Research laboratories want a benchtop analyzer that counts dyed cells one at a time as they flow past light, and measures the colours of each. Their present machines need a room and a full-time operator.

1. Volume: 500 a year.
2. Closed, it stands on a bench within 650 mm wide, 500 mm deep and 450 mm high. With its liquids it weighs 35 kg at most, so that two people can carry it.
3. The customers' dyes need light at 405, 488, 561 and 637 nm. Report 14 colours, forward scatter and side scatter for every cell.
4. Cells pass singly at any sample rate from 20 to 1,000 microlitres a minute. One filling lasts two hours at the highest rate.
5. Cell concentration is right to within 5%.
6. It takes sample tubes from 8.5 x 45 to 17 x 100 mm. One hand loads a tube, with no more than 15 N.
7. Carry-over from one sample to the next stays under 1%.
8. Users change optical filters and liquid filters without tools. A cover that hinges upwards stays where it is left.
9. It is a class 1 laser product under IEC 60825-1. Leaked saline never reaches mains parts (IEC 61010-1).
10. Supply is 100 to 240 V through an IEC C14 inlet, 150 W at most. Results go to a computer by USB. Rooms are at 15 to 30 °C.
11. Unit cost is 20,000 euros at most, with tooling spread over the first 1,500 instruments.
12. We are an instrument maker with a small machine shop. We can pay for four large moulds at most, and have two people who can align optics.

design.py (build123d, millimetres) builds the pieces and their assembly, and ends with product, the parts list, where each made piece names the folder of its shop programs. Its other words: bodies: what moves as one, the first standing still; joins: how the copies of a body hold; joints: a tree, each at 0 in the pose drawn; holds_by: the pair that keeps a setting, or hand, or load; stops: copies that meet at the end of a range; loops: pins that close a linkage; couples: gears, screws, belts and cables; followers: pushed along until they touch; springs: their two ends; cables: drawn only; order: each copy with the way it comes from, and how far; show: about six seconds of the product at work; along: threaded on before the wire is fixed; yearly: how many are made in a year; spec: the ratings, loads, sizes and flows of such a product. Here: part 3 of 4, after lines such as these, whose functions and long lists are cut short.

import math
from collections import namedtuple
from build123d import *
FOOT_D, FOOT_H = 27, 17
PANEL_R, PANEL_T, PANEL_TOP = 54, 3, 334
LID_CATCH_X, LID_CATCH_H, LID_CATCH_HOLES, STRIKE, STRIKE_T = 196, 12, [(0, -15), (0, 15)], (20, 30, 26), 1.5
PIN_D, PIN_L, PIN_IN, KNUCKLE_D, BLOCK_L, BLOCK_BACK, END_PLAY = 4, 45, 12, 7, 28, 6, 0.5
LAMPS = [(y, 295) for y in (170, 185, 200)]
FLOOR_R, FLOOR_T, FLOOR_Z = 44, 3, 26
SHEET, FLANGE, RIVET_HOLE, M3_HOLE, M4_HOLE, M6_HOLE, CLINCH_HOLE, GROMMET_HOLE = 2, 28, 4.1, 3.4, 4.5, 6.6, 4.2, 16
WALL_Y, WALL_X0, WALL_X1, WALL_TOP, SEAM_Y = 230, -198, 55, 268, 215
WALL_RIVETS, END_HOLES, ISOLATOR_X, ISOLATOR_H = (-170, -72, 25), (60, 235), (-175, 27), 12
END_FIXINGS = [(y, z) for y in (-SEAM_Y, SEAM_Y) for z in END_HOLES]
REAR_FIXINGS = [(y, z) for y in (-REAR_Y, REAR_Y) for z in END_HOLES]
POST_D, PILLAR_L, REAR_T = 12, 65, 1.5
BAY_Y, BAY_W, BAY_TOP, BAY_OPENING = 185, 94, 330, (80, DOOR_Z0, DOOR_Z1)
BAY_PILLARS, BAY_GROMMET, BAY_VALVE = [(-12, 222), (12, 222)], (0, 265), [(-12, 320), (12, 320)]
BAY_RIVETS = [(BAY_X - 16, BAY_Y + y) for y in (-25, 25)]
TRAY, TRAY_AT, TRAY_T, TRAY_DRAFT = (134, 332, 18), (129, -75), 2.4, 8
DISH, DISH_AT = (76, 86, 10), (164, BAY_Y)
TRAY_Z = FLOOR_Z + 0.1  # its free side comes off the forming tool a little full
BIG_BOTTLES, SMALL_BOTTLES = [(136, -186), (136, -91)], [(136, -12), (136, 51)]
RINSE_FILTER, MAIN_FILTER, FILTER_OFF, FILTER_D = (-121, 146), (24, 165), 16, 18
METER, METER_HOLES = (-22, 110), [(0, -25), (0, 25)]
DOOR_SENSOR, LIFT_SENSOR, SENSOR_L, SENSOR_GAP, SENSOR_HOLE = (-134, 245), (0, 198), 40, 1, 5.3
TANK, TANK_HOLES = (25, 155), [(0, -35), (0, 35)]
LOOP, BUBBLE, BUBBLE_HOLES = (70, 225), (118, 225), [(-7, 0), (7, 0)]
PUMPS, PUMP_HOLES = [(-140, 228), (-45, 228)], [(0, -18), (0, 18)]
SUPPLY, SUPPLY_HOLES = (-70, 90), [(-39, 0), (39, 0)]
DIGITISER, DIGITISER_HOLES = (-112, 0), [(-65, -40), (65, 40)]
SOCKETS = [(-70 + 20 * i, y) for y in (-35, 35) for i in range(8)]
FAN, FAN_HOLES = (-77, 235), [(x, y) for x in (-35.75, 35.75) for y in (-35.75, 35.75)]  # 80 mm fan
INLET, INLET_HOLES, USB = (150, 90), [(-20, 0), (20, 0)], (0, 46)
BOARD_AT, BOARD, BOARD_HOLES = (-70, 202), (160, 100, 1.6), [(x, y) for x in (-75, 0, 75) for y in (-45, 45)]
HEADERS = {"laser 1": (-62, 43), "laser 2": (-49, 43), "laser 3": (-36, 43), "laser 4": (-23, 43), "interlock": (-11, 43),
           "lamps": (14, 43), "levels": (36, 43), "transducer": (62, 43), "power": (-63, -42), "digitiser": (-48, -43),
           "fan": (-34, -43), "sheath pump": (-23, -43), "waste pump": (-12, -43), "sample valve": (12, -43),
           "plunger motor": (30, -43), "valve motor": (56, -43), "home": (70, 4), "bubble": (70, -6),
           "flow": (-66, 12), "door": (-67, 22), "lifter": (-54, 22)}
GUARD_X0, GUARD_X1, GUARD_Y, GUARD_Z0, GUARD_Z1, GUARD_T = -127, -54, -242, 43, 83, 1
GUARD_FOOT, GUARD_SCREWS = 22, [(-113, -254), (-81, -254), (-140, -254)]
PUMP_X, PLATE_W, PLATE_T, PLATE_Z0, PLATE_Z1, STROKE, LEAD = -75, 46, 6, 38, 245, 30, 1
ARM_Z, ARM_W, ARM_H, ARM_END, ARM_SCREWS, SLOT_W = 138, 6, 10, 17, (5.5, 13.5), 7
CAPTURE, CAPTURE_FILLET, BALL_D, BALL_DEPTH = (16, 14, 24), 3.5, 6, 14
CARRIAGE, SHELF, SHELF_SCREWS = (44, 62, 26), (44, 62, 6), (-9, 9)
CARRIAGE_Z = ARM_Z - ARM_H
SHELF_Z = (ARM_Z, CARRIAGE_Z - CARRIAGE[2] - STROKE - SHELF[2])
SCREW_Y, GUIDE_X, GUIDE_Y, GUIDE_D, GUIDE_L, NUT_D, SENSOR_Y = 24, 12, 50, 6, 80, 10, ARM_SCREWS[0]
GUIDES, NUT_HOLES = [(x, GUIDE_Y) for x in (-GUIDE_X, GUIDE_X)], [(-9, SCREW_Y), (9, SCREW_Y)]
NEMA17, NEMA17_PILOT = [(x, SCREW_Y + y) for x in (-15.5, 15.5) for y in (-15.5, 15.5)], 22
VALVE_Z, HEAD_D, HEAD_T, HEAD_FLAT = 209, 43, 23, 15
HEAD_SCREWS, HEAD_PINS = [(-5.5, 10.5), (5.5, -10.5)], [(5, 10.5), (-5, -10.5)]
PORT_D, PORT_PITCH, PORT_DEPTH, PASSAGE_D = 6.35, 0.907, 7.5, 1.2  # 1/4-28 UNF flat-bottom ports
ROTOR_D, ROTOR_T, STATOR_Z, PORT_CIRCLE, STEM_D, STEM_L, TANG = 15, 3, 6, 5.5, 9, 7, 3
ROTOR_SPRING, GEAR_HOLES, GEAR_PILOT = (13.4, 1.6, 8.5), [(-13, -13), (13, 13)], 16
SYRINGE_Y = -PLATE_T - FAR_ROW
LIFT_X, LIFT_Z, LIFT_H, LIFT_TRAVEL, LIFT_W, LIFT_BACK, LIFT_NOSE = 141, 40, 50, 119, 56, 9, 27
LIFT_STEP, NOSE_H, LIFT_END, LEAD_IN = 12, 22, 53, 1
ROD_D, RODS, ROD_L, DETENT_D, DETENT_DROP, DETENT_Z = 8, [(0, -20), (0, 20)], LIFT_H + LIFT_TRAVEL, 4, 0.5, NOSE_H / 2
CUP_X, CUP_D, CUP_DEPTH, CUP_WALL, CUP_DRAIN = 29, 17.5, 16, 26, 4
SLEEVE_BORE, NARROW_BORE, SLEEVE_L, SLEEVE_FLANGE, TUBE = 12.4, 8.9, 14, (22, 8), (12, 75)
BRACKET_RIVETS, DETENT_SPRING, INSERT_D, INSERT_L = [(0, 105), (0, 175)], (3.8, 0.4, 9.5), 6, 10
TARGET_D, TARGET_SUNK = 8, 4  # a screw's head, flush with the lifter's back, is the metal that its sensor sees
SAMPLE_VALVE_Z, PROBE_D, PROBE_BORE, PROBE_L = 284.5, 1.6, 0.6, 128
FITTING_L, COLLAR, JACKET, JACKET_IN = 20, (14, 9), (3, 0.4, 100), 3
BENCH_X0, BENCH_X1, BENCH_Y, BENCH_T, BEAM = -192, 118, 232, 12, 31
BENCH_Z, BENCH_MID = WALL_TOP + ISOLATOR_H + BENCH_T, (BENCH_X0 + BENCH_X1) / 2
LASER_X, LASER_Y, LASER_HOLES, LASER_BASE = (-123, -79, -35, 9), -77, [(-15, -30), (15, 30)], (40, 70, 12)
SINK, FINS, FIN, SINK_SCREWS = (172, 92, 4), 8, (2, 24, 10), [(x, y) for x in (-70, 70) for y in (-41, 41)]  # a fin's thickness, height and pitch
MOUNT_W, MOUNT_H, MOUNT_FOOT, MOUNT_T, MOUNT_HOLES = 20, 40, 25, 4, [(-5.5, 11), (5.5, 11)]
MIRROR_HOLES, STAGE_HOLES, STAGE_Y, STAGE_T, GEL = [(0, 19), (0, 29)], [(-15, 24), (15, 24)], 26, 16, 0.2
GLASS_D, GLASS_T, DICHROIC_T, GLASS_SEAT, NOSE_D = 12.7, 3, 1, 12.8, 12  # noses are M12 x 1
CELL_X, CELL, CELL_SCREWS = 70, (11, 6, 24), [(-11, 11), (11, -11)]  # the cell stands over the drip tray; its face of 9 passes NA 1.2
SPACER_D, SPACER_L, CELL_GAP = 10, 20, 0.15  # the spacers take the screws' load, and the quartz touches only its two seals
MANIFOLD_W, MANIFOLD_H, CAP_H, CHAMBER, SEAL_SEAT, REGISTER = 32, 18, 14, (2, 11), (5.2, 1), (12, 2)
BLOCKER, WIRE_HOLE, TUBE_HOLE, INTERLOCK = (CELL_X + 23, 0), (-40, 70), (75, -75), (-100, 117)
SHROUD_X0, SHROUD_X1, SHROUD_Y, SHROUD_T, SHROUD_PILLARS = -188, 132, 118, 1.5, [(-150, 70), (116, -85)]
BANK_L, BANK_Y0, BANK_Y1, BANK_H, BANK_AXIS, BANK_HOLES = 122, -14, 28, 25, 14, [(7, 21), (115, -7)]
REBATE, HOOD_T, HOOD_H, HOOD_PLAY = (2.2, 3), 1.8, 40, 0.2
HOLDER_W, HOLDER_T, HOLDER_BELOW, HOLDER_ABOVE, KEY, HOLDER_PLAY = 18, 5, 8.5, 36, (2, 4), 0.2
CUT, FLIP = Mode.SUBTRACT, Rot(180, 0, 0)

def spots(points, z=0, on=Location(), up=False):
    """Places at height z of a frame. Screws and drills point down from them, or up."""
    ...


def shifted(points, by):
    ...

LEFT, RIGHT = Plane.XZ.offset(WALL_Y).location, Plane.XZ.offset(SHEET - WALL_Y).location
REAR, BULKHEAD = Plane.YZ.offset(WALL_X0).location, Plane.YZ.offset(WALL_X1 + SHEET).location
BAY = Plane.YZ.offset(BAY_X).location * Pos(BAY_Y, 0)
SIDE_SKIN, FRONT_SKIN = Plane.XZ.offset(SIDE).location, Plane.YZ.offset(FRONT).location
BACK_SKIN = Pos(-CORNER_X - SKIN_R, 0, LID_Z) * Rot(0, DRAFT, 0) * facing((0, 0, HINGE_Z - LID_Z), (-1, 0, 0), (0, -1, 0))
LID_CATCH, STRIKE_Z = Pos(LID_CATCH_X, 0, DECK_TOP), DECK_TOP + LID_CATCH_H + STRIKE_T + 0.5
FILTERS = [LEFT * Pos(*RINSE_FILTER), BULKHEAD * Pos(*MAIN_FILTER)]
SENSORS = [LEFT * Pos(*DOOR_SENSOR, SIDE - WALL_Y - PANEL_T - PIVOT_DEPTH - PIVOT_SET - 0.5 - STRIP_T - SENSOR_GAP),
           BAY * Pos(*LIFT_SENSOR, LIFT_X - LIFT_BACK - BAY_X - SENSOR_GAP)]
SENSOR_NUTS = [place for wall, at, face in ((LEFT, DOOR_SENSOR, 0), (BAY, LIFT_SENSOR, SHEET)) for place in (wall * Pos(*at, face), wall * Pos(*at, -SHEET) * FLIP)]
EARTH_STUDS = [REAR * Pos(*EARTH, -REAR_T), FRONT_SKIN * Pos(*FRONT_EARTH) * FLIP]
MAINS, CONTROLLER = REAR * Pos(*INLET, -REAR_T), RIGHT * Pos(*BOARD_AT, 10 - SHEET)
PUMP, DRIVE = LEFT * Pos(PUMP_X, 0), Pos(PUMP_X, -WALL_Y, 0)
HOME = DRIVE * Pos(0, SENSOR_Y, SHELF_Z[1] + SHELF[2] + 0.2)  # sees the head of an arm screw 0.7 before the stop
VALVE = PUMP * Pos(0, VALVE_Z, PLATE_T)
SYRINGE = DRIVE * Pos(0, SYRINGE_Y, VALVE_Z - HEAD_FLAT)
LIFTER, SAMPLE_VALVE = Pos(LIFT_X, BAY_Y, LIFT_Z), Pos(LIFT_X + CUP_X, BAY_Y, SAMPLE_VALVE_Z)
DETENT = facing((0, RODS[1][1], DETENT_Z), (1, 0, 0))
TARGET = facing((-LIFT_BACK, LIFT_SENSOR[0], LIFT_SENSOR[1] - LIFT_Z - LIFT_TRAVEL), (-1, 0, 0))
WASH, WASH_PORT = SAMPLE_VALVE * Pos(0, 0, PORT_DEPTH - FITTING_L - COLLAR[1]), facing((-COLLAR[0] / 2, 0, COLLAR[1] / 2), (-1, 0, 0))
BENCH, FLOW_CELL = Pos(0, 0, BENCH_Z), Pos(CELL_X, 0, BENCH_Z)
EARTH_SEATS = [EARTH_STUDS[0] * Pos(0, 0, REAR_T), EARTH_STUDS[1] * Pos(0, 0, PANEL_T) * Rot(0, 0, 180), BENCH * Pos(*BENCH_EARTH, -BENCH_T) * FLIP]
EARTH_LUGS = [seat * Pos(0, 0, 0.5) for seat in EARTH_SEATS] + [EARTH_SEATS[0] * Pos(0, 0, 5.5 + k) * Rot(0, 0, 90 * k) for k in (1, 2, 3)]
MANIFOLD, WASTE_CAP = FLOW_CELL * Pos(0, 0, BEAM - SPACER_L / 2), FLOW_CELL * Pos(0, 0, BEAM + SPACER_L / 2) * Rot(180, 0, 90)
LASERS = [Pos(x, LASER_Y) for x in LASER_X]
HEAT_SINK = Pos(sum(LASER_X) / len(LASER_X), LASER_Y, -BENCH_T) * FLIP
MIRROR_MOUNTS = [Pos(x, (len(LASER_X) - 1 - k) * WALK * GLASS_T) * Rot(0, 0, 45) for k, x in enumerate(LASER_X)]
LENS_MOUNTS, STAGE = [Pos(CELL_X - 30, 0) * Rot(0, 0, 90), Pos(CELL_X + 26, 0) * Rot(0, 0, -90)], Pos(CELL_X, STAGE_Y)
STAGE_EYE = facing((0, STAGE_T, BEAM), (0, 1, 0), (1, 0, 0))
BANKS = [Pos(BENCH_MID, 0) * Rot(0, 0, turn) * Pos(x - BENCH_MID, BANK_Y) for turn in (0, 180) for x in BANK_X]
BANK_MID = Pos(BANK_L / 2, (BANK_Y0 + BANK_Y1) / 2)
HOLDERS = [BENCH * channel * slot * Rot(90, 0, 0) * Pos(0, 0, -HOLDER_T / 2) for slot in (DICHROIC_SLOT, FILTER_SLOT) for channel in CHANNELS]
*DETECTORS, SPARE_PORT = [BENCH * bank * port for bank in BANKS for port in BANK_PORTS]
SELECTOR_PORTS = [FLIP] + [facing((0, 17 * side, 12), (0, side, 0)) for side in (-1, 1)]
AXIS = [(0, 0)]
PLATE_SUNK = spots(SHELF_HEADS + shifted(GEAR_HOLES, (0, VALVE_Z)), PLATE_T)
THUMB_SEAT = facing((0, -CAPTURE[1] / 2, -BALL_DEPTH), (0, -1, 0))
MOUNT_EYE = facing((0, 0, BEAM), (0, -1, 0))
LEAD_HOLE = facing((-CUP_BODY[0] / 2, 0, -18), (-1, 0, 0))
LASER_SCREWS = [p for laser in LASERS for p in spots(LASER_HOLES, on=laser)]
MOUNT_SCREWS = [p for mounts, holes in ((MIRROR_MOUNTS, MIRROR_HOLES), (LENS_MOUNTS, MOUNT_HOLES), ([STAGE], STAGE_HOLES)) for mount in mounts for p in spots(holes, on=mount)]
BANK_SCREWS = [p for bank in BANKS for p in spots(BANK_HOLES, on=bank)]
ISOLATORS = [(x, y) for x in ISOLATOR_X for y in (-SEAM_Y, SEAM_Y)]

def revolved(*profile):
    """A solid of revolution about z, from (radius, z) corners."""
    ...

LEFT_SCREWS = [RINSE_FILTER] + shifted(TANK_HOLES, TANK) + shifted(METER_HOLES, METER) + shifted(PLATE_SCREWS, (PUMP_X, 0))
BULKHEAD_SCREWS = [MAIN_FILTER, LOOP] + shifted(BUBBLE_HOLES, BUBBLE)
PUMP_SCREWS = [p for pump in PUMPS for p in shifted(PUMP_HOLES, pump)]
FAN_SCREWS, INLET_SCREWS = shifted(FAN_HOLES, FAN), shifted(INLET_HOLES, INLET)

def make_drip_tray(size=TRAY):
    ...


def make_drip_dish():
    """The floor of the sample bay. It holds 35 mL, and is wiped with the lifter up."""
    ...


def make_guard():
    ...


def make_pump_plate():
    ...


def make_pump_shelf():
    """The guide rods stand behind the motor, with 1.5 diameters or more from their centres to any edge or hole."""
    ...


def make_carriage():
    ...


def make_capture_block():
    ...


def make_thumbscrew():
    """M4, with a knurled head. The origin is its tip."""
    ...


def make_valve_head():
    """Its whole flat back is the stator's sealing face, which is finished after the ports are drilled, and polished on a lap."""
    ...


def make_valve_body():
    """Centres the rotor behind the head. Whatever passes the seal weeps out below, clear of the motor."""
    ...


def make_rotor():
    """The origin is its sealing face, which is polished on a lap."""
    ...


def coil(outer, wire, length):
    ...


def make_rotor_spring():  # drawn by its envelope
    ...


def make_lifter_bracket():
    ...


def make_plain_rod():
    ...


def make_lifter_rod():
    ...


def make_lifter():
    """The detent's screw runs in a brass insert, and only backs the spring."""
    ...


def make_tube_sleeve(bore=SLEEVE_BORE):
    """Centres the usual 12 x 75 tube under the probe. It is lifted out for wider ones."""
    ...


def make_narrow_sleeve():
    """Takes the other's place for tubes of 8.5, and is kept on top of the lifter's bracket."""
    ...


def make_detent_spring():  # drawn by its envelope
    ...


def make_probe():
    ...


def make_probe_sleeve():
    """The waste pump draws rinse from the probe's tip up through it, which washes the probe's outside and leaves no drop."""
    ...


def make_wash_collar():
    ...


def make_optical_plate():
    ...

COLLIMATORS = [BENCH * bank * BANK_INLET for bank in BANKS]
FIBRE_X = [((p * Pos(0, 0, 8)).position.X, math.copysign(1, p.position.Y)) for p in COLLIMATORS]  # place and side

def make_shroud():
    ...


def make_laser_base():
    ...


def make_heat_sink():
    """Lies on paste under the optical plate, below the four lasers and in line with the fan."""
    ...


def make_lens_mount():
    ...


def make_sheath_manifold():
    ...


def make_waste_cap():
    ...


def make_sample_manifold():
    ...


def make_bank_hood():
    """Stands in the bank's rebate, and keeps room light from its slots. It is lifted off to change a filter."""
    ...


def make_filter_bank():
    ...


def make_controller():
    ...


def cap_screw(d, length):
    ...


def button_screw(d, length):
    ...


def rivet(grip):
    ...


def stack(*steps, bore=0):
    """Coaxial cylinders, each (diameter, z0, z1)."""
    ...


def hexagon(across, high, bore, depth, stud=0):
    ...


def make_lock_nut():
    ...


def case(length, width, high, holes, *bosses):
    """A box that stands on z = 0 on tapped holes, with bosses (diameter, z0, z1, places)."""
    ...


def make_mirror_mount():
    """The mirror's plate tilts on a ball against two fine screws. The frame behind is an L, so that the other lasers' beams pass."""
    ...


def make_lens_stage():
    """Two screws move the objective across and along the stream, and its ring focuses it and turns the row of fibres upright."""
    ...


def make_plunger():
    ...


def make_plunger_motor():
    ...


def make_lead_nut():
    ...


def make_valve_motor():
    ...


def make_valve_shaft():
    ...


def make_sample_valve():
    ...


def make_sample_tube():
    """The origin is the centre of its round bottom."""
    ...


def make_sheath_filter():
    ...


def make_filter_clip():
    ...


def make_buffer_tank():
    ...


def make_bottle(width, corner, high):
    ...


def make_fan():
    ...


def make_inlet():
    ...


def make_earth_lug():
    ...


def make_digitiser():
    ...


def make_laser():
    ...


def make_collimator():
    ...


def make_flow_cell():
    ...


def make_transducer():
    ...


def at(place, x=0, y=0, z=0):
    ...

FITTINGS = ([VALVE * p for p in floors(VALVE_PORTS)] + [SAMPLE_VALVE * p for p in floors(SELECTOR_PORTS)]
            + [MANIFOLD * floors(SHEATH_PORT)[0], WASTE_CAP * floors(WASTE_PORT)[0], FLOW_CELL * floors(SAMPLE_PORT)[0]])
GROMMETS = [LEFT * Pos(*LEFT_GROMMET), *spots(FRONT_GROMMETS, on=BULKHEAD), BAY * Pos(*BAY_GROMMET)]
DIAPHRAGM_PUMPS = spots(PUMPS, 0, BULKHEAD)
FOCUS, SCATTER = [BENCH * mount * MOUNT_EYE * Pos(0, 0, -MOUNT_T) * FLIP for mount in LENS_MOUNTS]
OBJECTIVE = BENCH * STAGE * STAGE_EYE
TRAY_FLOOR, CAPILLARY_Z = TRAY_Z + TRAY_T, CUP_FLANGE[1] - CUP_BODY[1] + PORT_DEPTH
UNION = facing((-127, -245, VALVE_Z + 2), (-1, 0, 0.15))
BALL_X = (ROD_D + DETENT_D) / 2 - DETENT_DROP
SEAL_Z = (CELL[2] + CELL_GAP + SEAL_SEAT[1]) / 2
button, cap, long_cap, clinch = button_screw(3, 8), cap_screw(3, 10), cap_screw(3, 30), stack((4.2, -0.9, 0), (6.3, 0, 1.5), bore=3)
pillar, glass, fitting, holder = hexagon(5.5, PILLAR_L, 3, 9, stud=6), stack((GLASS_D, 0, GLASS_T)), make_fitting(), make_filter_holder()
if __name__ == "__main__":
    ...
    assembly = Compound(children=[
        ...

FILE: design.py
        *(spots([(x, y) for x in WALL_RIVETS for y in (-SEAM_Y, SEAM_Y)] + BAY_RIVETS, FLOOR_Z + SHEET) * rivet(FLOOR_T + SHEET)),  # Floor rivet
        *((spots(END_FIXINGS, 0, BULKHEAD) + spots(BRACKET_RIVETS, SHEET, BAY)) * rivet(2 * SHEET)),  # Wall rivet
        *((spots(REAR_FIXINGS, SHEET, REAR) + spots(shifted(BAY_PILLARS, (BAY_Y, 0)), -SHEET, BULKHEAD, up=True) + spots(INLET_SCREWS, 0, REAR)) * clinch),  # Clinch nut

        *(spots(REAR_FIXINGS, -REAR_T, REAR, up=True) * button_screw(3, 6)),  # Rear screw
        *(spots(shifted(BAY_PILLARS, (BAY_Y, 0)), 0, BULKHEAD) * pillar),  # Bay pillar
        *(spots(BAY_PILLARS, 0, BAY) * button),  # Bay screw
        *(GROMMETS * stack((18, -SHEET - 2, -SHEET), (GROMMET_HOLE, -SHEET, 0), (20, 0, 2), bore=12)),  # Grommet
        Pos(*TRAY_AT, TRAY_Z) * make_drip_tray(),  # Drip tray-1
        Pos(*DISH_AT, TRAY_Z) * make_drip_dish(),  # Drip dish-1
        *(spots(BIG_BOTTLES, TRAY_FLOOR) * make_bottle(92, 16, 150)),  # Large bottle
        *(spots(SMALL_BOTTLES, TRAY_FLOOR) * make_bottle(60, 16, 100)),  # Small bottle
        Plane.XZ.offset(-GUARD_Y).location * make_guard(),  # Guard-1
        *(spots(GUARD_SCREWS, FLOOR_Z - FLOOR_T) * coil(CLINCH_HOLE, 0.6, 20)),  # Guard standoff
        *(spots(GUARD_SCREWS[1:], GUARD_Z0 + GUARD_T) * cap),  # Guard screw
        Pos(*GUARD_SCREWS[0], GUARD_Z0 + GUARD_T) * stack((3, -8, 0), (14, 0, 10)),  # Guard knob-1
        PUMP * make_pump_plate(),  # Pump plate-1
        *((spots(LEFT_SCREWS, -SHEET, LEFT, up=True) + spots(BULKHEAD_SCREWS, -SHEET, BULKHEAD, up=True)) * button),  # Wall screw
        *([DRIVE * Pos(0, 0, z + SHELF[2]) for z in SHELF_Z] * make_pump_shelf()),  # Pump shelf
        *([PUMP * p * Pos(0, 0, -3.2) for p in PLATE_SUNK] * cap),  # Plate screw
        *(spots(GUIDES, ARM_Z + SHELF[2] - GUIDE_L, DRIVE) * stack((GUIDE_D, 0, GUIDE_L))),  # Guide rod
        DRIVE * Pos(0, 0, ARM_Z + SHELF[2]) * make_plunger_motor(),  # Plunger motor-1
        DRIVE * Pos(0, SCREW_Y, ARM_Z + SHELF[2]) * stack((6, -64, 20)),  # Lead screw-1
        *(spots(NEMA17, ARM_Z, DRIVE, up=True) * cap),  # Motor screw
        DRIVE * Pos(0, 0, CARRIAGE_Z) * make_carriage(),  # Carriage-1
        DRIVE * Pos(0, 0, CARRIAGE_Z) * make_lead_nut(),  # Lead nut-1
        *(spots(NUT_HOLES, CARRIAGE_Z + 4, DRIVE) * cap),  # Nut screw
        DRIVE * Pos(0, SYRINGE_Y, ARM_Z) * make_capture_block(),  # Capture block-1
        *(spots([(0, y) for y in ARM_SCREWS], CARRIAGE_Z - CARRIAGE[2] + 3.5, DRIVE, up=True) * long_cap),  # Arm screw
        DRIVE * Pos(0, SYRINGE_Y, ARM_Z) * THUMB_SEAT * Pos(0, 0, (BALL_D - CAPTURE[1]) / 2) * make_thumbscrew(),  # Thumbscrew-1
        HOME * stack((5, -20, 0)),  # Home sensor-1
        *(SENSORS * stack((5, -SENSOR_L, 0))),  # Proximity sensor
        *([DRIVE * Pos(0, SENSOR_Y, SHELF_Z[1] - 2.5), *SENSOR_NUTS] * hexagon(8, 2.5, 5, 2.5)),  # Sensor nut
        SYRINGE * stack((10, -11, -0.5), (PORT_D, -0.5, 5.5), (5, 5.5, PORT_DEPTH), bore=PASSAGE_D),  # Syringe cap-1
        SYRINGE * Pos(0, 0, -48) * stack((9, 0, 37), bore=6.5),  # Syringe barrel-1
        SYRINGE * revolved((1.6, -48), (4.7, -48), (4.7, -53), (3, -55.5), (1.6, -55.5)),  # Syringe collar-1
        SYRINGE * stack((6.5, -17.5, -11.5)),  # Plunger tip-1
        SYRINGE * make_plunger(),  # Plunger-1
        VALVE * make_valve_body(),  # Valve body-1
        VALVE * make_valve_head(),  # Valve head-1
        *(spots(HEAD_SCREWS, HEAD_T - 2.5, VALVE) * cap_screw(2.5, 25)),  # Head screw
        VALVE * Pos(0, 0, STATOR_Z) * make_rotor(),  # Rotor-1
        VALVE * Pos(0, 0, STATOR_Z - ROTOR_T - ROTOR_SPRING[2]) * make_rotor_spring(),  # Rotor spring-1
        PUMP * Pos(0, VALVE_Z) * make_valve_motor(),  # Valve motor-1
        PUMP * Pos(0, VALVE_Z) * make_valve_shaft(),  # Valve shaft-1
        *(FITTINGS * fitting),  # Fitting
        UNION * stack((3.5, -4, 4), bore=PROBE_D),  # Tube union-1
        *(FILTERS * make_sheath_filter()),  # Sheath filter
        *(FILTERS * make_filter_clip()),  # Filter clip
        LEFT * Pos(*TANK) * make_buffer_tank(),  # Buffer tank-1
        LEFT * Pos(*METER) * case(26, 70, 32, METER_HOLES, (8, 32, 36, METER_HOLES)),  # Flow controller-1
        BULKHEAD * Pos(*LOOP) * case(20, 20, 24, AXIS, (50, 3, 21)),  # Sample loop-1
        BULKHEAD * Pos(*BUBBLE) * case(22, 14, 16, BUBBLE_HOLES),  # Bubble sensor-1
        *(DIAPHRAGM_PUMPS * case(30, 48, 28, PUMP_HOLES, (26, 28, 58), (4, 28, 38, [(0, -19), (0, 19)]))),  # Fluid pump
        *(spots(PUMP_SCREWS, -SHEET, BULKHEAD, up=True) * button),  # Pump screw
        SAMPLE_VALVE * make_sample_valve(),  # Sample valve-1
        *(spots(BAY_VALVE, -SHEET, BAY, up=True) * button),  # Valve screw
        SAMPLE_VALVE * Pos(0, 0, PORT_DEPTH - PROBE_L) * make_probe(),  # Probe-1
        WASH * make_wash_collar(),  # Wash collar-1
        WASH * Pos(0, 0, JACKET_IN - JACKET[2]) * make_probe_sleeve(),  # Probe sleeve-1
        WASH * WASH_PORT * stack((3, -3.5, 0), (5.5, 0, 2), (4, 2, 9), bore=1.5),  # Wash barb-1
        BAY * Pos(0, 0, SHEET) * make_lifter_bracket(),  # Lifter bracket-1
        LIFTER * Pos(*RODS[0]) * make_plain_rod(),  # Plain rod-1
        LIFTER * Pos(*RODS[1]) * make_lifter_rod(),  # Lifter rod-1
        *((spots(RODS, -SHEET, LIFTER, up=True) + spots(RODS, ROD_L + SHEET, LIFTER)) * button),  # Rod screw
        LIFTER * make_lifter(),  # Lifter-1
        LIFTER * DETENT * Pos(0, 0, BALL_X) * Sphere(DETENT_D / 2),  # Detent ball-1
        LIFTER * DETENT * Pos(0, 0, BALL_X + DETENT_D / 2) * make_detent_spring(),  # Detent spring-1
        LIFTER * DETENT * Pos(0, 0, LIFT_NOSE) * stack((INSERT_D, -INSERT_L, 0), bore=5),  # Detent insert-1
        LIFTER * DETENT * Pos(0, 0, LIFT_NOSE) * stack((5, -10, 0)),  # Detent screw-1
        LIFTER * TARGET * Pos(0, 0, -TARGET_SUNK) * cap_screw(4, 8),  # Target screw-1
        LIFTER * Pos(CUP_X, 0, NOSE_H) * make_tube_sleeve(),  # Tube sleeve-1
        LIFTER * Pos(*RODS[1], ROD_L + SHEET + SLEEVE_FLANGE[1]) * FLIP * make_narrow_sleeve(),  # Narrow sleeve-1
        LIFTER * Pos(CUP_X, 0, NOSE_H - CUP_DEPTH + 1.75) * make_sample_tube(),  # Sample tube-1
        BENCH * make_optical_plate(),  # Optical plate-1
        *(spots(ISOLATORS, WALL_TOP) * stack((15, 0, ISOLATOR_H), (4, -7, ISOLATOR_H + 6))),  # Isolator
        *((spots(ISOLATORS, WALL_TOP - SHEET, up=True) + spots(FAN_SCREWS, 25, REAR)) * make_lock_nut()),  # Lock nut
        BENCH * HEAT_SINK * make_heat_sink(),  # Heat sink-1
        *(spots(SINK_SCREWS, SINK[2], BENCH * HEAT_SINK) * cap),  # Sink screw
        *([BENCH * p for p in LASERS] * make_laser_base()),  # Laser base
        *([BENCH * p * Pos(0, 0, LASER_BASE[2]) for p in LASERS] * make_laser()),  # Laser
        *([BENCH * p * Pos(0, 0, LASER_BASE[2] + 12) for p in LASER_SCREWS] * long_cap),  # Laser screw
        *([BENCH * p for p in MIRROR_MOUNTS] * make_mirror_mount()),  # Mirror mount
        *([BENCH * p * MOUNT_EYE * Pos(0, 0, -GLASS_T) for p in MIRROR_MOUNTS] * glass),  # Beam mirror
        BENCH * STAGE * make_lens_stage(),  # Lens stage-1
        *([BENCH * p for p in LENS_MOUNTS] * make_lens_mount()),  # Lens mount
        *([BENCH * p * Pos(0, 0, MOUNT_T) for p in MOUNT_SCREWS] * cap),  # Mount screw
        FOCUS * stack((NOSE_D, -MOUNT_T, 4), (16, 4, 8)),  # Focusing lens-1
        FOCUS * coil(17, 2.5, 2.5),  # Lock ring-1
        OBJECTIVE * stack((10, CELL[1] / 2 + GEL - STAGE_Y - STAGE_T, -6), (NOSE_D, -6, 0), (20, 0, 24)),  # Collection lens-1
        SCATTER * stack((NOSE_D, -MOUNT_T, 0), (20, 0, 26)),  # Scatter detector-1
        BENCH * Pos(*BLOCKER, -6) * stack((3, 0, 40)),  # Blocker bar-1
        FLOW_CELL * make_sample_manifold(),  # Sample manifold-1
        MANIFOLD * make_sheath_manifold(),  # Sheath manifold-1
        WASTE_CAP * make_waste_cap(),  # Waste cap-1
        FLOW_CELL * Pos(0, 0, BEAM) * make_flow_cell(),  # Flow cell-1
        *([FLOW_CELL * Pos(0, 0, BEAM + z) for z in (-SEAL_Z, SEAL_Z)] * Torus(1.75, 0.75)),  # Cell seal
        *(spots(CELL_SCREWS, on=MANIFOLD) * stack((SPACER_D, 0, SPACER_L), bore=4.3)),  # Cell spacer

        *(spots(CELL_SCREWS, SPACER_L + CAP_H, MANIFOLD) * stack((9, 0, 0.8), bore=4.3)),  # Cell washer
        *(spots(CELL_SCREWS, SPACER_L + CAP_H + 0.8, MANIFOLD) * cap_screw(4, 65)),  # Cell screw
        FLOW_CELL * Pos(0, 0, CAPILLARY_Z) * stack((1, 0, 55), bore=0.35),  # Capillary-1
        FLOW_CELL * Pos(0, 0, -15) * make_transducer(),  # Transducer-1
        BENCH * Pos(0, 0, PILLAR_L + SHROUD_T) * make_shroud(),  # Shroud-1
        *(spots(SHROUD_PILLARS, on=BENCH) * pillar),  # Shroud pillar
        *(spots(SHROUD_PILLARS, PILLAR_L + SHROUD_T, BENCH) * button),  # Shroud screw
        BENCH * Pos(*INTERLOCK) * stack((8, -24, -1), (4, -1, 0)),  # Interlock-1
        BENCH * Pos(*INTERLOCK, -BENCH_T - 4) * hexagon(13, 4, 8, 4),  # Interlock nut-1
        *([BENCH * p for p in BANKS] * make_filter_bank()),  # Filter bank
        *([BENCH * p * Pos(0, 0, BANK_H) for p in BANK_SCREWS] * long_cap),  # Bank screw
        *(COLLIMATORS * make_collimator()),  # Collimator
        *(DETECTORS * stack((NOSE_D, -7, 0), (24, 0, 48), (5, 48, 53))),
        SPARE_PORT * stack((NOSE_D, -7, 0), (16, 0, 3)),  # Port plug-1
        *([BENCH * p * BANK_MID * Pos(0, 0, BANK_H - REBATE[1]) for p in BANKS] * make_bank_hood()),  # Bank hood
        *(HOLDERS * holder),  # Filter holder
        *([p * Pos(0, 0, HOLDER_T - GLASS_T) for p in HOLDERS[:15]] * stack((GLASS_D, 0, DICHROIC_T))),  # Dichroic mirror
        *([p * Pos(0, 0, HOLDER_T - GLASS_T) for p in HOLDERS[15:]] * glass),  # Bandpass filter
        CONTROLLER * make_controller(),  # Controller-1
        *(spots(shifted(BOARD_HOLES, BOARD_AT), -SHEET, RIGHT) * coil(CLINCH_HOLE, 0.6, 10)),  # Board standoff
        *(spots(BOARD_HOLES, BOARD[2], CONTROLLER) * button),  # Board screw
        RIGHT * Pos(*SUPPLY) * case(159, 97, 30, SUPPLY_HOLES),  # Power supply-1
        *(spots(shifted(SUPPLY_HOLES, SUPPLY), -SHEET, RIGHT, up=True) * button_screw(3, 5)),  # Supply screw
        Pos(*DIGITISER, FLOOR_Z) * make_digitiser(),  # Digitiser-1
        *(spots(shifted(DIGITISER_HOLES, DIGITISER), FLOOR_Z - FLOOR_T, up=True) * button),  # Digitiser screw
        REAR * Pos(*FAN) * make_fan(),  # Fan-1
        *(spots(FAN_SCREWS, -REAR_T, REAR, up=True) * button_screw(4, 35)),  # Fan screw
        MAINS * make_inlet(),  # Mains inlet-1
        *(spots(INLET_HOLES, -3, MAINS, up=True) * button_screw(3, 6)),  # Inlet screw
        *(EARTH_STUDS * stack((4, 0, 20))),  # Earth stud
        *(EARTH_SEATS * stack((8, 0, 0.5), bore=4.3)),  # Earth washer
        *(EARTH_LUGS * make_earth_lug()),  # Earth lug
        *([EARTH_LUGS[k] * Pos(0, 0, 1) for k in (0, 1, 5)] * make_lock_nut()),  # Earth nut
        EARTH_LUGS[2] * Pos(0, 0, 1) * button_screw(4, 8),  # Earth screw-1
    ])


# What each piece is: made of (material, finish), or bought
CREAM, SILVER, BLACK = "#ebe8d6 plastic", "#b2b3b7 paint", "black anodised"
SHEET_ALU, BAR_ALU, PROFILE_ALU = "aluminium 5052-H32", "aluminium 6061-T6", "aluminium 6063-T6"
MADE = {
    ("ABS V0", CREAM): ["Base rim", "Band", "Lid"],
    ("ABS V0", SILVER): ["Window panel", "Right panel", "Window ledge"],
    (BAR_ALU, SILVER): ["Front panel", "Bottle door"],
    ("ABS V0", "grey plastic"): ["Panel tongue", "Catch plate"],
    ("ABS", "black plastic"): ["Catch ring", "Filter holder", "Bank hood"],
    ("PC", "clear"): ["Pane"],
    ("PP", "white plastic"): ["Drip tray", "Drip dish"],
    ("PPSU", "#efe8c0 plastic"): ["Valve head", "Valve body", "Sample manifold", "Sheath manifold", "Waste cap", "Wash collar"],
    ("PTFE", "white plastic"): ["Rotor"],
    ("acetal (POM)", "black plastic"): ["Carriage", "Lifter", "Tube sleeve", "Narrow sleeve"],
    (SHEET_ALU, "aluminium"): ["Floor", "Right wall", "Bulkhead", "Sample bay", "Lifter bracket", "Left rail", "Right rail"],
    (SHEET_ALU, BLACK): ["Left wall", "Shroud"],
    (BAR_ALU, BLACK): ["Pump plate", "Pump shelf", "Optical plate", "Filter bank", "Laser base"],
    (BAR_ALU, "aluminium"): ["Post", "Stay", "Stay block", "Door block"],
    (PROFILE_ALU, "aluminium"): ["Hinge strip", "Hinge block"],
    (PROFILE_ALU, BLACK): ["Heat sink", "Lens mount"],
    ("steel DC01", "zinc steel"): ["Rear panel", "Lid strike"],
    ("mild steel S235", "zinc steel"): ["Cross member"],
    ("steel C45", "zinc steel"): ["Nut plate"],
    ("stainless steel 303", "stainless steel"): ["Capture block", "Thumbscrew", "Lifter rod", "Plain rod"],
    ("stainless steel 304", "stainless steel"): ["Guard", "Rotor spring", "Detent spring"],
    ("stainless steel 316", "stainless steel"): ["Probe", "Probe sleeve"],
    ("stainless steel 430", "stainless steel"): ["Catch stud"],
    ("FR4", "green plastic"): ["Controller"],
}
STANDARD = {
    "ISO7380 M3x8 A2": ["Bay screw", "Valve screw", "Rod screw", "Shroud screw", "Board screw", "Digitiser screw", "Catch screw"],
    "ISO7380 M3x5 A2": ["Supply screw"], "ISO7380 M3x6 A2": ["Rear screw", "Inlet screw"], "ISO7380 M3x10 A2": ["Hinge screw"],
    "ISO7380 M4x8 A2 thread lock": ["Earth screw", "Knob screw"], "ISO7380 M4x35 A2": ["Fan screw"], "ISO7380 M6x25 A2": ["Band screw"],
    "ISO4762 M3x10 A2": ["Guard screw", "Nut screw", "Mount screw", "Sink screw"], "ISO4762 M3x30 A2": ["Laser screw", "Bank screw"],
    "ISO4762 M2.5x25 A2": ["Head screw"], "ISO4762 M4x65 A2": ["Cell screw"], "ISO7089 M4 A2": ["Cell washer"],  # the cell screws take 0.4 Nm
    "ISO7380 M3x8 A2 thread lock": ["Pump screw"], "ISO4762 M3x10 A2 thread lock": ["Motor screw"], "ISO4762 M3x30 A2 thread lock": ["Arm screw"],
    "ISO4026 M5x10 A2 locking patch": ["Detent screw"], "ISO4026 M3x4 A2 locking patch": ["Pin screw"], "ISO4762 M4x8 A2 locking patch": ["Target screw"],
    "ISO10511 M4": ["Lock nut", "Earth nut", "Door nut"], "ISO4035 M5x0.5": ["Sensor nut"], "ISO4035 M8x1": ["Interlock nut"],
    "RIVET 4x5": ["Floor rivet"], "RIVET 4x4": ["Wall rivet"], "CLINCH M3": ["Clinch nut"], "STUD M4x20": ["Earth stud", "Door stud"],
    "STANDOFF M3x10": ["Board standoff"], "STANDOFF M3x20": ["Guard standoff"], "ISO2338 4x45": ["Hinge pin"], "ISO2338 6x80": ["Guide rod"],
    "INSERT M5x10": ["Detent insert"], "MAGNET 10x3": ["Magnet"], "LED 5": ["Status lamp"],
}
BLACKENED = {"Plate screw": "ISO4762 M3x10 A2 thread lock", "Wall screw": "ISO7380 M3x8 A2", "Blocker bar": "ISO2338 3x40"}


def thread(d, pitch, z0, z1, male=True, place=Location()):
    return [{"male": male, "d": d, "pitch": pitch, "from": at(place, z=z0), "to": at(place, z=z1)}]


def inserts(points, z0=0, z1=7, on=Location()):
    return [t for place in spots(points, on=on) for t in thread(3, 0.5, z0, z1, False, place)]


def unit(name, material, finish, grams, threads=()):
    return {"bought": name, "material": material, "finish": finish, "grams": grams, "threads": list(threads)}


SYRINGE_UNIT, HINGE_UNIT = "syringe 1 mL, 30 mm stroke, 1/4-28, ball-end plunger", "torque hinge 2 Nm"
STEPPER, GEARED = "stepper motor NEMA 17, 24 V 8 W, 0.25 Nm, with M6x1 lead screw", "valve actuator 35 mm with stepper motor, encoder with index, and tang, 24 V 5 W, 0.8 Nm, thrust 100 N"
STEEL, PILLAR = "stainless steel", unit("hexagon pillar M3x65", "stainless steel", "stainless steel", 12, thread(3, 0.5, 0, -6) + inserts(AXIS, PILLAR_L, PILLAR_L - 9))
UNITS = {
    "Foot": unit("rubber foot 27 x 17 with M6 stud", "rubber", "black rubber", 18, thread(6, 1, FOOT_H, FOOT_H + 20)),
    "Fixed leaf": unit(HINGE_UNIT, STEEL, STEEL, 14), "Lid leaf": unit(HINGE_UNIT, STEEL, STEEL, 12),
    "Bay pillar": PILLAR, "Shroud pillar": PILLAR,
    "Stay screw": unit("shoulder screw DIN 923 M4x6 A2, thread lock", STEEL, STEEL, 2.5, thread(4, 0.7, 0, -6)),
    "Lid catch": unit("magnetic catch 20 N with switch", "PA6", "black plastic", 20, inserts(LID_CATCH_HOLES)),
    "Door knob": unit("mushroom knob 20 x 12, M4", "PA6", "black plastic", 3, thread(4, 0.7, 0, 7, False)),
    "Grommet": unit("grommet 16 x 12", "rubber", "black rubber", 1),
    "Large bottle": unit("bottle 1 L with vented cap, couplings and level probe", "HDPE", "white plastic", 1100),  # bottles and tank are weighed full
    "Small bottle": unit("bottle 250 mL with vented cap, coupling and level probe", "HDPE", "white plastic", 300),
    "Guard knob": unit("knurled screw M3x8", STEEL, STEEL, 10, thread(3, 0.5, 0, -8)),
    "Plunger motor": unit(STEPPER, "steel", "black paint", 220, inserts(NEMA17, 0, 5)),
    "Lead screw": unit(STEPPER, STEEL, STEEL, 20, thread(6, LEAD, -64, -3)),
    "Lead nut": unit("anti-backlash nut M6x1 with flange", "acetal (POM)", "black plastic", 4, thread(6, LEAD, 4, -14, False, Pos(0, SCREW_Y))),
    "Home sensor": unit("inductive sensor M5, NPN, range 1.5 mm, 24 V 0.2 W", STEEL, STEEL, 4, thread(5, 0.5, 0, -20)),
    "Proximity sensor": unit("inductive sensor M5 for all metals, non-flush, NPN, range 3 mm, 24 V 0.2 W", STEEL, STEEL, 6, thread(5, 0.5, 0, -SENSOR_L)),
    "Syringe cap": unit(SYRINGE_UNIT, "stainless steel 316", STEEL, 6, thread(PORT_D, PORT_PITCH, -0.5, 5.5)),
    "Syringe barrel": unit(SYRINGE_UNIT, "glass", "clear", 3), "Syringe collar": unit(SYRINGE_UNIT, STEEL, "chrome", 3),
    "Plunger tip": unit(SYRINGE_UNIT, "PTFE", "white plastic", 1), "Plunger": unit(SYRINGE_UNIT, STEEL, STEEL, 4),
    "Valve motor": unit(GEARED, "steel", "black paint", 260, inserts(GEAR_HOLES, 0, -8)), "Valve shaft": unit(GEARED, STEEL, STEEL, 10),
    "Fitting": unit("flangeless fitting 1/4-28 for 1/16 inch tube", "PP", "white plastic", 1, thread(PORT_D, PORT_PITCH, 2, 12)),
    "Tube union": unit("union for 1/16 inch tube", "PP", "white plastic", 0.1),
    "Sheath filter": unit("filter capsule 0.2 micron, Luer lock", "PP", "#4a4b4e plastic", 30),
    "Filter clip": unit("pipe clip 18, M3", "PP", "black plastic", 2, inserts(AXIS, 0, 6.6)),
    "Buffer tank": unit("reservoir 100 mL with level switch", "PP", "white plastic", 180, inserts(TANK_HOLES)),
    "Flow controller": unit("liquid flow controller 0.1 to 5 mL/min, with flow sensor and proportional valve, 0-5 V signals, 24 V 3 W", "stainless steel 316", "black paint", 200, inserts(METER_HOLES)),
    "Wash barb": unit("hose barb 4, M3", "stainless steel 316", STEEL, 1, thread(3, 0.5, 0, -3.5)),
    "Sample loop": unit("FEP sample loop 5 mL on a spool", "PTFE", "white plastic", 40, inserts(AXIS)),  # FEP
    "Bubble sensor": unit("optical bubble sensor 5 V 0.1 W", "PC", "black plastic", 8, inserts(BUBBLE_HOLES)),
    "Fluid pump": unit("diaphragm liquid pump 24 V 4 W, 2 bar at most", "PP", "black plastic", 110, inserts(PUMP_HOLES)),
    "Sample valve": unit("motorised rotary valve 24 V 6 W, 1/4-28 ports", "aluminium", "black paint", 380, inserts(BAY_VALVE, on=SAMPLE_VALVE.inverse() * BAY)
                         + [t for port in SELECTOR_PORTS for t in thread(PORT_D, PORT_PITCH, 0, -PORT_DEPTH, False, port)]),
    "Detent ball": unit("stainless ball 4", STEEL, STEEL, 0.3),
    "Sample tube": unit("sample tube 12 x 75", "PS", "clear", 3) | {"prop": True},
    "Isolator": unit("rubber mount 15 x 12 with M4 studs", "rubber", "black rubber", 8, thread(4, 0.7, 0, -7) + thread(4, 0.7, ISOLATOR_H, ISOLATOR_H + 6)),
    "Laser": unit("laser head 24 V 6 W with beam shaper (405, 488, 561, 637 nm)", "aluminium", "blue paint", 200),
    # Mounts and stage are locked once the beams are aligned, and are drawn as one piece each
    "Mirror mount": unit("kinematic mirror mount for 12.7 optics, open back, two lockable 100 TPI screws", "aluminium", BLACK, 40),
    "Lens stage": unit("XYZ lens positioner with rotating cell M12x1, 100 TPI, lockable", "aluminium", BLACK, 90, thread(NOSE_D, 1, 0, -6, False, STAGE_EYE)),
    "Lock ring": unit("lock ring M12x1", "aluminium", BLACK, 1, thread(NOSE_D, 1, 0, 2.5, False)),
    "Port plug": unit("screw plug M12x1", "aluminium", BLACK, 3, thread(NOSE_D, 1, 0, -7)),
    "Beam mirror": unit("dichroic beam combiner 12.7 x 3", "glass", "clear", 1),
    "Focusing lens": unit("achromat f 30 in an M12x1 cell", "aluminium", BLACK, 4, thread(NOSE_D, 1, 4, -MOUNT_T)),
    "Collection lens": unit("gel-coupled objective NA 1.2 with four fibres, M12x1", "aluminium", BLACK, 45, thread(NOSE_D, 1, 0, -6)),
    "Scatter detector": unit("amplified photodiode with 488/10 filter, M12x1", "aluminium", BLACK, 25, thread(NOSE_D, 1, 0, -MOUNT_T)),
    "Flow cell": unit("quartz flow cell 11 x 6 x 24, channel 0.25", "glass", "clear", 3),  # fused silica
    "Cell seal": {"bought": "ORING 2x1.5", "material": "EPDM rubber"},
    "Cell spacer": unit("spacer 10 x 4.3 x 20", STEEL, STEEL, 10),
    "Capillary": unit("glass capillary 1 x 0.35 x 55", "glass", "clear", 0.1),
    "Transducer": unit("PZT transducer 14 x 3 x 1.5, 2.6 MHz", "ceramic", "grey paint", 0.5),
    "Interlock": unit("plunger switch M8, 24 V 2 A", STEEL, STEEL, 8, thread(8, 1, -1, -24)),
    "Collimator": unit("right-angle fibre collimator M12x1 with swivel", STEEL, STEEL, 12, thread(NOSE_D, 1, 0, -7)),
    "Photomultiplier": unit("photomultiplier module with amplifier, M12x1", "aluminium", BLACK, 90, thread(NOSE_D, 1, 0, -7)),
    "Dichroic mirror": unit("dichroic mirror 12.7 x 1", "glass", "clear", 1), "Bandpass filter": unit("bandpass filter 12.7 x 3", "glass", "clear", 1),
    "Power supply": unit("enclosed power supply 100-240 V to 24 V 150 W", "aluminium", "aluminium", 600, inserts(SUPPLY_HOLES, 0, 4)),
    "Digitiser": unit("16-channel USB pulse digitiser with interlocked detector supply, 24 V 15 W", "aluminium", "aluminium", 900, inserts(DIGITISER_HOLES)),
    "Fan": unit("fan 80 mm 24 V 2 W", "PBT-GF30", "black plastic", 85),
    "Mains inlet": unit("IEC C14 inlet 250 V with switch and 3.15 A fuse", "PA6", "black plastic", 50),
    "Earth washer": unit("serrated lock washer DIN 6798 A M4", "spring steel", "zinc steel", 0.2),
    "Earth lug": unit("ring terminal M4", "copper", "tin", 0.8),
}


# Tubes, fibres and leads
HOSE_D = 6  # on barbs and spigots. Luer adapters, and reducers to 1/16 inch tube, are not drawn
HOSE_BEND, COAX_BEND, LEAD_BEND, FIBRE_BEND = 5.5, 5.5, 3.5, 9  # radius over diameter
TUBING, SHEATHED = "#b9b6aa plastic", "black rubber"


def laid(d, finish, bend, *corners):
    """Runs straight from corner to corner, and rounds each with an arc of bend x d."""
    corners = [Vector(p) for p in corners]
    ways = [(b - a).normalized() for a, b in zip(corners, corners[1:])]
    path = [(corners[0], ways[0])]
    for corner, u, v in zip(corners[1:], ways, ways[1:]):
        angle, axis = u.get_angle(v), Axis((0, 0, 0), u.cross(v))
        centre, steps = corner + (v - u).normalized() * bend * d / math.cos(math.radians(angle / 2)), math.ceil(angle / 31)
        path += [(centre + way.cross(axis.direction) * bend * d, way) for way in (u.rotate(axis, angle * k / steps) for k in range(steps + 1))]
    return {"d": d, "finish": finish, "through": [["frame", *stop] for stop in (*path, (corners[-1], ways[-1]))]}


def hose(*corners, d=HOSE_D):
    return laid(d, TUBING, HOSE_BEND, *corners)


def tube(*points):
    """A line of the syringe valve, which hangs free. Each point takes the direction from the one before it to the one after it."""
    ends = [points[0], *points, points[-1]]
    return {"d": PROBE_D, "finish": TUBING, "through": [["frame", p, (Vector(b) - Vector(a)).normalized()] for a, p, b in zip(ends, points, ends[2:])]}


def leaving(place, x=0, y=0, z=0, by=8):
    return [at(place, x, y, z), at(place, x, y, z + by)]


def mouth(number, by=4):
    return leaving(FITTINGS[number], z=FITTING_L, by=by)


def through(grommet, x=0, y=0, clear=20):
    """From the side that the sheet faces to its back."""
    return [at(GROMMETS[grommet], x, y, z) for z in (clear, -SHEET - clear)]


def lead(header, *corners, d=4, bend=LEAD_BEND):
    return laid(d, SHEATHED, bend, *leaving(CONTROLLER, *HEADERS[header], BOARD[2] + 2, 45), *corners)


def cap_of(number, x, y=0, by=12):
    (cx, cy), high = (BIG_BOTTLES + SMALL_BOTTLES)[number], TRAY_FLOOR + (182 if number < 2 else 132)
    return [(cx + x, cy + y, high + by), (cx + x, cy + y, high)]


def filter_end(number, way, by=3):
    return [at(FILTERS[number], 0, y * way, FILTER_OFF) for y in (56, 56 + by)]


def tank_end(way, x=0, by=12):
    return [at(LEFT * Pos(*TANK), x, y * way, 28) for y in (63 + by, 63)]


def down(hole, x=0, y=0, above=20):
    return [at(BENCH * Pos(*hole), x, y, z) for z in (above, -BENCH_T - 20)]


def detector_lead(place, socket):
    x, y, z = at(place, z=53)
    side, (sx, sy) = math.copysign(1, y), shifted([socket], DIGITISER)[0]
    low, out = WALL_TOP + 4, y + 18 * side
    return laid(3, SHEATHED, COAX_BEND, (x, y, z), (x, out, z), (x, out, low), (x, 188 * side, low), *[(20, 150 * side, low)] * (x > WALL_X1 - 20), (sx, sy, 130), (sx, sy, FLOOR_Z + 48))


def fibre(number, *corners):
    """From the collection lens to a bank."""
    x, side = FIBRE_X[number]
    return laid(2, "yellow plastic", FIBRE_BEND, *leaving(OBJECTIVE, 3 * number - 4.5, z=24, by=23), *[at(BENCH, *p) for p in corners],
                at(BENCH, x, 92 * side, BANK_AXIS), at(COLLIMATORS[number], 10, 0, 8))


def core(colour, *corners):
    return laid(2.5, colour + " plastic", LEAD_BEND, *corners)

def lug_end(number, by=20):
    return leaving(EARTH_LUGS[number], 14, 0, 1, by)


def barb(pump, y, by):
    return leaving(DIAPHRAGM_PUMPS[pump], 0, y, 38, by)


def terminal(number, by):
    return leaving(RIGHT * Pos(*SUPPLY), -74, 10 * number - 30, 30, by)


def meter_port(number):
    return leaving(LEFT * Pos(*METER), *METER_HOLES[number], 36, 13)


def socket_of(x, y, z=40):
    return leaving(Pos(*DIGITISER, FLOOR_Z), x, y, z, 40)[::-1]


TUBES = [
    hose(*cap_of(0, -11, by=67)[::-1], (195, -150, 277), *barb(0, -19, 100)[::-1]),  # sheath: bottle, pump, filter, tank, flow controller, manifold
    hose(*barb(0, 19, 68), (163, 24, 262), *filter_end(1, 1, 41)[::-1]),
    hose(*filter_end(1, -1, 53), (80, -229, 56), *tank_end(-1, by=36)),
    hose(*tank_end(1, by=14)[::-1], (-6, -274, 232), (-6, -279, 150), *meter_port(1)[::-1], d=PROBE_D),
    hose(*meter_port(0), (-4, -279, 110), (-2, -242, 205), (52, -244, 266), (78, -205, 266), *down(TUBE_HOLE, -3, above=13)[::-1], *mouth(9, 24)[::-1], d=PROBE_D),
    tube(*tank_end(1, -12)[::-1], (-10, -262, 268), (-70, -236, 262), (-116, -234, 245), *filter_end(0, 1)[::-1]),  # rinse: tank, filter, valve
    tube(*filter_end(0, -1), (-134, -243, 88), (-143, -240, 110), (-143, -242, 200), at(UNION, z=5), at(UNION, z=-5), *mouth(5, 2)[::-1]),
    tube(*mouth(4, 1), (-105, -247, 235), (-96, -246, 246), (-75, -244, 257), (-50, -242, 263), (55, -246, 262), (108, -165, 262), *cap_of(1, 0, -11, 30)),  # waste: syringe, flow cell, probe
    hose(*mouth(10, 12), *down(TUBE_HOLE, 3), *cap_of(1, -11, by=45), d=PROBE_D),
    hose(*leaving(WASH * WASH_PORT, z=9, by=75), *barb(1, 19, 44)[::-1]),
    hose(*barb(1, -19, 100), (200, -52, 277), *cap_of(1, 0, 11, 67)),
    tube(*mouth(3, 2), (-97, -249, 248), (-90, -245, 263), (-50, -250, 275), (25, -265, 260), *tank_end(1, 12)),  # priming return
    tube(*mouth(2), (-30, -256, 250), (50, -258, 256), (108, -200, 264), (121, -120, 268), (145, -30, 262), *cap_of(2, -11, by=30)),  # wash
    tube(*mouth(1), (-10, -258, 235), (50, -260, 250), (103, -200, 268), (108, -30, 264), *cap_of(3, -11, by=30)),  # shutdown
    tube(*mouth(0), (-20, -255, 222), (55, -252, 244), (90, -190, 272), (92, -20, 262), (90, 40, 250), at(BULKHEAD * Pos(*LOOP), -18, 18, 18)),  # sample: syringe valve to loop
    hose(at(BULKHEAD * Pos(*LOOP), 25, 0, 17), at(BULKHEAD * Pos(*BUBBLE), 20, 0, 17), *through(3, -4.7, -0.5, 12)[::-1], (145, 145, 272), *mouth(7, 11)[::-1], d=PROBE_D),  # loop, bubble sensor, sample valve
    hose(*mouth(8, 11), (145, 225, 272), *through(3, 4.7, -0.5, 12), (100, 140, 205), (95, 5, 205), *mouth(11, 22)[::-1], d=PROBE_D),  # sample valve to capillary
]
FIBRES = [fibre(0), fibre(1), fibre(2, (112, 89, 36), (108, -10, 48)), fibre(3, (-57, 85, 22), (-57, 20, 12))]
LEADS = [
    core("brown", *leaving(MAINS, -8, 15, 28, 18), *terminal(0, 30)[::-1]),  # live, after switch and fuse
    core("blue", *leaving(MAINS, 8, 15, 28, 18), *terminal(1, 22)[::-1]),
    core("green", *leaving(MAINS, 0, -15, 28, 14), *lug_end(0, 38)[::-1]),  # protective earth, under a nut of its own
    core("green", *lug_end(3), *terminal(2, 40)[::-1]),
    core("green", *lug_end(4), *lug_end(2)[::-1]),
    core("green", *lug_end(5), *through(2, 3, 3)[::-1], (110, 128, 268), (150, 126, 272), *lug_end(1)[::-1]),
    lead("power", *terminal(5, 27)[::-1], d=5),
    lead("digitiser", *socket_of(0, 0)),
    lead("fan", *leaving(REAR * Pos(*FAN), 38, 20, 25, 18)[::-1]),
    *[lead(name, through(1, y, 2)[1], through(1, y, 2, 51)[0], at(pump, 6 * -y, 5, 51)) for name, pump, y in zip(("sheath pump", "waste pump"), DIAPHRAGM_PUMPS, (-2, 2))],
    lead("sample valve", *through(2, 0, -3, 16)[::-1], *through(3, 0, -3, 16)[::-1], (142, 156, 270), at(SAMPLE_VALVE, -30, -15, 20)),
    lead("plunger motor", at(DRIVE, 0, 80, 165), at(DRIVE, 0, SCREW_Y + 21, 165)),
    lead("valve motor", at(DRIVE, 0, 90, VALVE_Z), at(DRIVE, 0, 55, VALVE_Z)),
    lead("home", at(DRIVE, 0, 60, 38), at(HOME, z=-34), at(HOME, z=-20), d=3),
    lead("bubble", *through(2, -3, 2)[::-1], *leaving(BULKHEAD * Pos(*BUBBLE, 8) * Rot(-90, 0, 0), z=7, by=16)[::-1], d=3),
    lead("flow", *through(0, -2, 2, 18)[::-1], at(LEFT * Pos(*METER), 0, 35, 16)),
    lead("door", *leaving(SENSORS[0] * FLIP, z=SENSOR_L, by=20)[::-1], d=3),  # the plunger stands still while the syringe door is open
    lead("lifter", *through(2, 0, -3, 15)[::-1], (72, 150, 205), *leaving(SENSORS[1] * FLIP, z=SENSOR_L, by=19)[::-1], d=3),  # sample is drawn only with the lifter up, and the probe rinsed only with it down
    laid(3, SHEATHED, LEAD_BEND, *leaving(LID_CATCH * FLIP, by=30), (135, -50, 262), *through(1, 3, -2), *socket_of(20, 0)),  # the open lid cuts the detectors' supply
    lead("levels", *through(0, 2, -2, 38)[::-1], *leaving(LEFT * Pos(*TANK, 38) * Rot(-90, 0, 0), 10, 0, 55, 30)[::-1], d=3),
    *[lead("levels", through(1 + k // 2, 0, -3)[1], through(1 + k // 2, 0, -3, clear)[0], *cap_of(k, 11, by=25), d=3) for k, clear in enumerate((70, 70, 30, 30))],
    *[lead("lamps", *through(2, clear=16)[::-1], *through(3, 0, -3, 12)[::-1], (168, 153, 264), (190, y, 273), (190, y, z), at(FRONT_SKIN, y, z, -PANEL_T - 5), d=3) for y, z in LAMPS],
    *[lead(f"laser {k + 1}", *down(WIRE_HOLE, 4 * k - 6, above=54)[::-1], (x, -15, 346), (x, LASER_Y + LASER_BASE[1] / 2, BENCH_Z + BEAM + 14)) for k, x in enumerate(LASER_X)],
    lead("interlock", *leaving(BENCH * Pos(*INTERLOCK) * FLIP, z=24, by=20)[::-1], d=3),
    lead("transducer", at(FLOW_CELL * LEAD_HOLE, z=25), at(FLOW_CELL, -3.2, 0, -18), d=3, bend=COAX_BEND),
    *[detector_lead(place, socket) for place, socket in zip(DETECTORS, SOCKETS[8:] + SOCKETS[7:0:-1])],
    laid(3, SHEATHED, COAX_BEND, *leaving(BENCH, CELL_X + 50, 0, BEAM + 10, 18), (118, 104, 345), *down(WIRE_HOLE, 0, 5, 45), *socket_of(*SOCKETS[0], 48)),
]


# Order of assembly. Tubes, fibres and leads go in, and the beams are aligned, before the shroud and the panels close them in
UP, DOWN, TO_LEFT, TO_RIGHT, TO_FRONT, TO_REAR = (0, 0, 1), (0, 0, -1), (0, -1, 0), (0, 1, 0), (1, 0, 0), (-1, 0, 0)
OUT_BACK = Plane(BACK_SKIN).z_dir


def each(name, *numbers):
    """Copies of a piece: 1 to n, or from the first number to the second."""
    first, last = (1, *numbers)[-2:]
    return [f"{name}-{k}" for k in range(first, last + 1)]


def put(names, way=UP, travel=40):
    names = [names] if isinstance(names, str) else names
    return {"put": [n if n[0] == "@" or n[-1].isdigit() else n + "-1" for n in names], "from": way, "travel": travel}


def along(name, places, first=1, travel=30):
    return [put(f"{name}-{first + k}", Plane(place).z_dir, travel) for k, place in enumerate(places)]


def group(name, *steps):
    return {"group": name, "steps": list(steps)}


def door(panel, leaf, k, out, *blocks):
    """Hangs a door in its panel. The pins slip in, and a set screw holds each."""
    ends = (DOWN, UP) if k == 1 else (UP, DOWN)
    return [put(panel), put(f"Hinge strip-{k}", -Vector(out)), *blocks, put(f"Hinge pin-{2 * k - 1}", ends[0], PIN_L), put(f"Hinge pin-{2 * k}", ends[1], PIN_L),
            put(each("Pin screw", 2 * k - 1, 2 * k), -Vector(out)), put(leaf, out, 100), put(f"Catch ring-{k}", out), put(f"Catch stud-{k}", out),
            put(("Window ledge", "Catch plate")[k - 1], -Vector(out)), put(f"Magnet-{k}", -Vector(out))]


ORDER = [
    group("drive", put("Pump shelf-1"), put(each("Guide rod", 2), DOWN, 10), put(["Plunger motor", "Lead screw"], UP, 75), put(each("Motor screw", 4), DOWN),
          group("carriage", put("Carriage"), put("Lead nut"), put(each("Nut screw", 2))), put("@carriage", DOWN, 75)),
    group("syringe pump", put("Pump plate"), put(["Valve motor", "Valve shaft"], TO_RIGHT), put(each("Plate screw", 5, 6), TO_LEFT), put("Rotor spring", TO_LEFT),
          put("Rotor", TO_LEFT), put("Valve body", TO_LEFT), put("Valve head", TO_LEFT), put(each("Head screw", 2), TO_LEFT), *along("Fitting", FITTINGS[:6]),
          put(["Syringe cap", "Syringe barrel", "Syringe collar", "Plunger tip", "Plunger"], DOWN),
          {"put": ["Capture block-1"], "path": [(0, 0, -22), (0, -45, 0)]}, put("Thumbscrew", TO_LEFT), put("@drive", TO_RIGHT),
          put(["Plate screw-1", "Plate screw-3"], TO_LEFT), put(each("Arm screw", 2), DOWN), put("Pump shelf-2", DOWN), put(["Plate screw-2", "Plate screw-4"], TO_LEFT), put("Home sensor", DOWN), put("Sensor nut", DOWN)),
    *[group(f"filter {k}", put(f"Sheath filter-{k}"), put(f"Filter clip-{k}", UP, 70)) for k in (1, 2)],  # in service the filter is pushed into its clip from the front
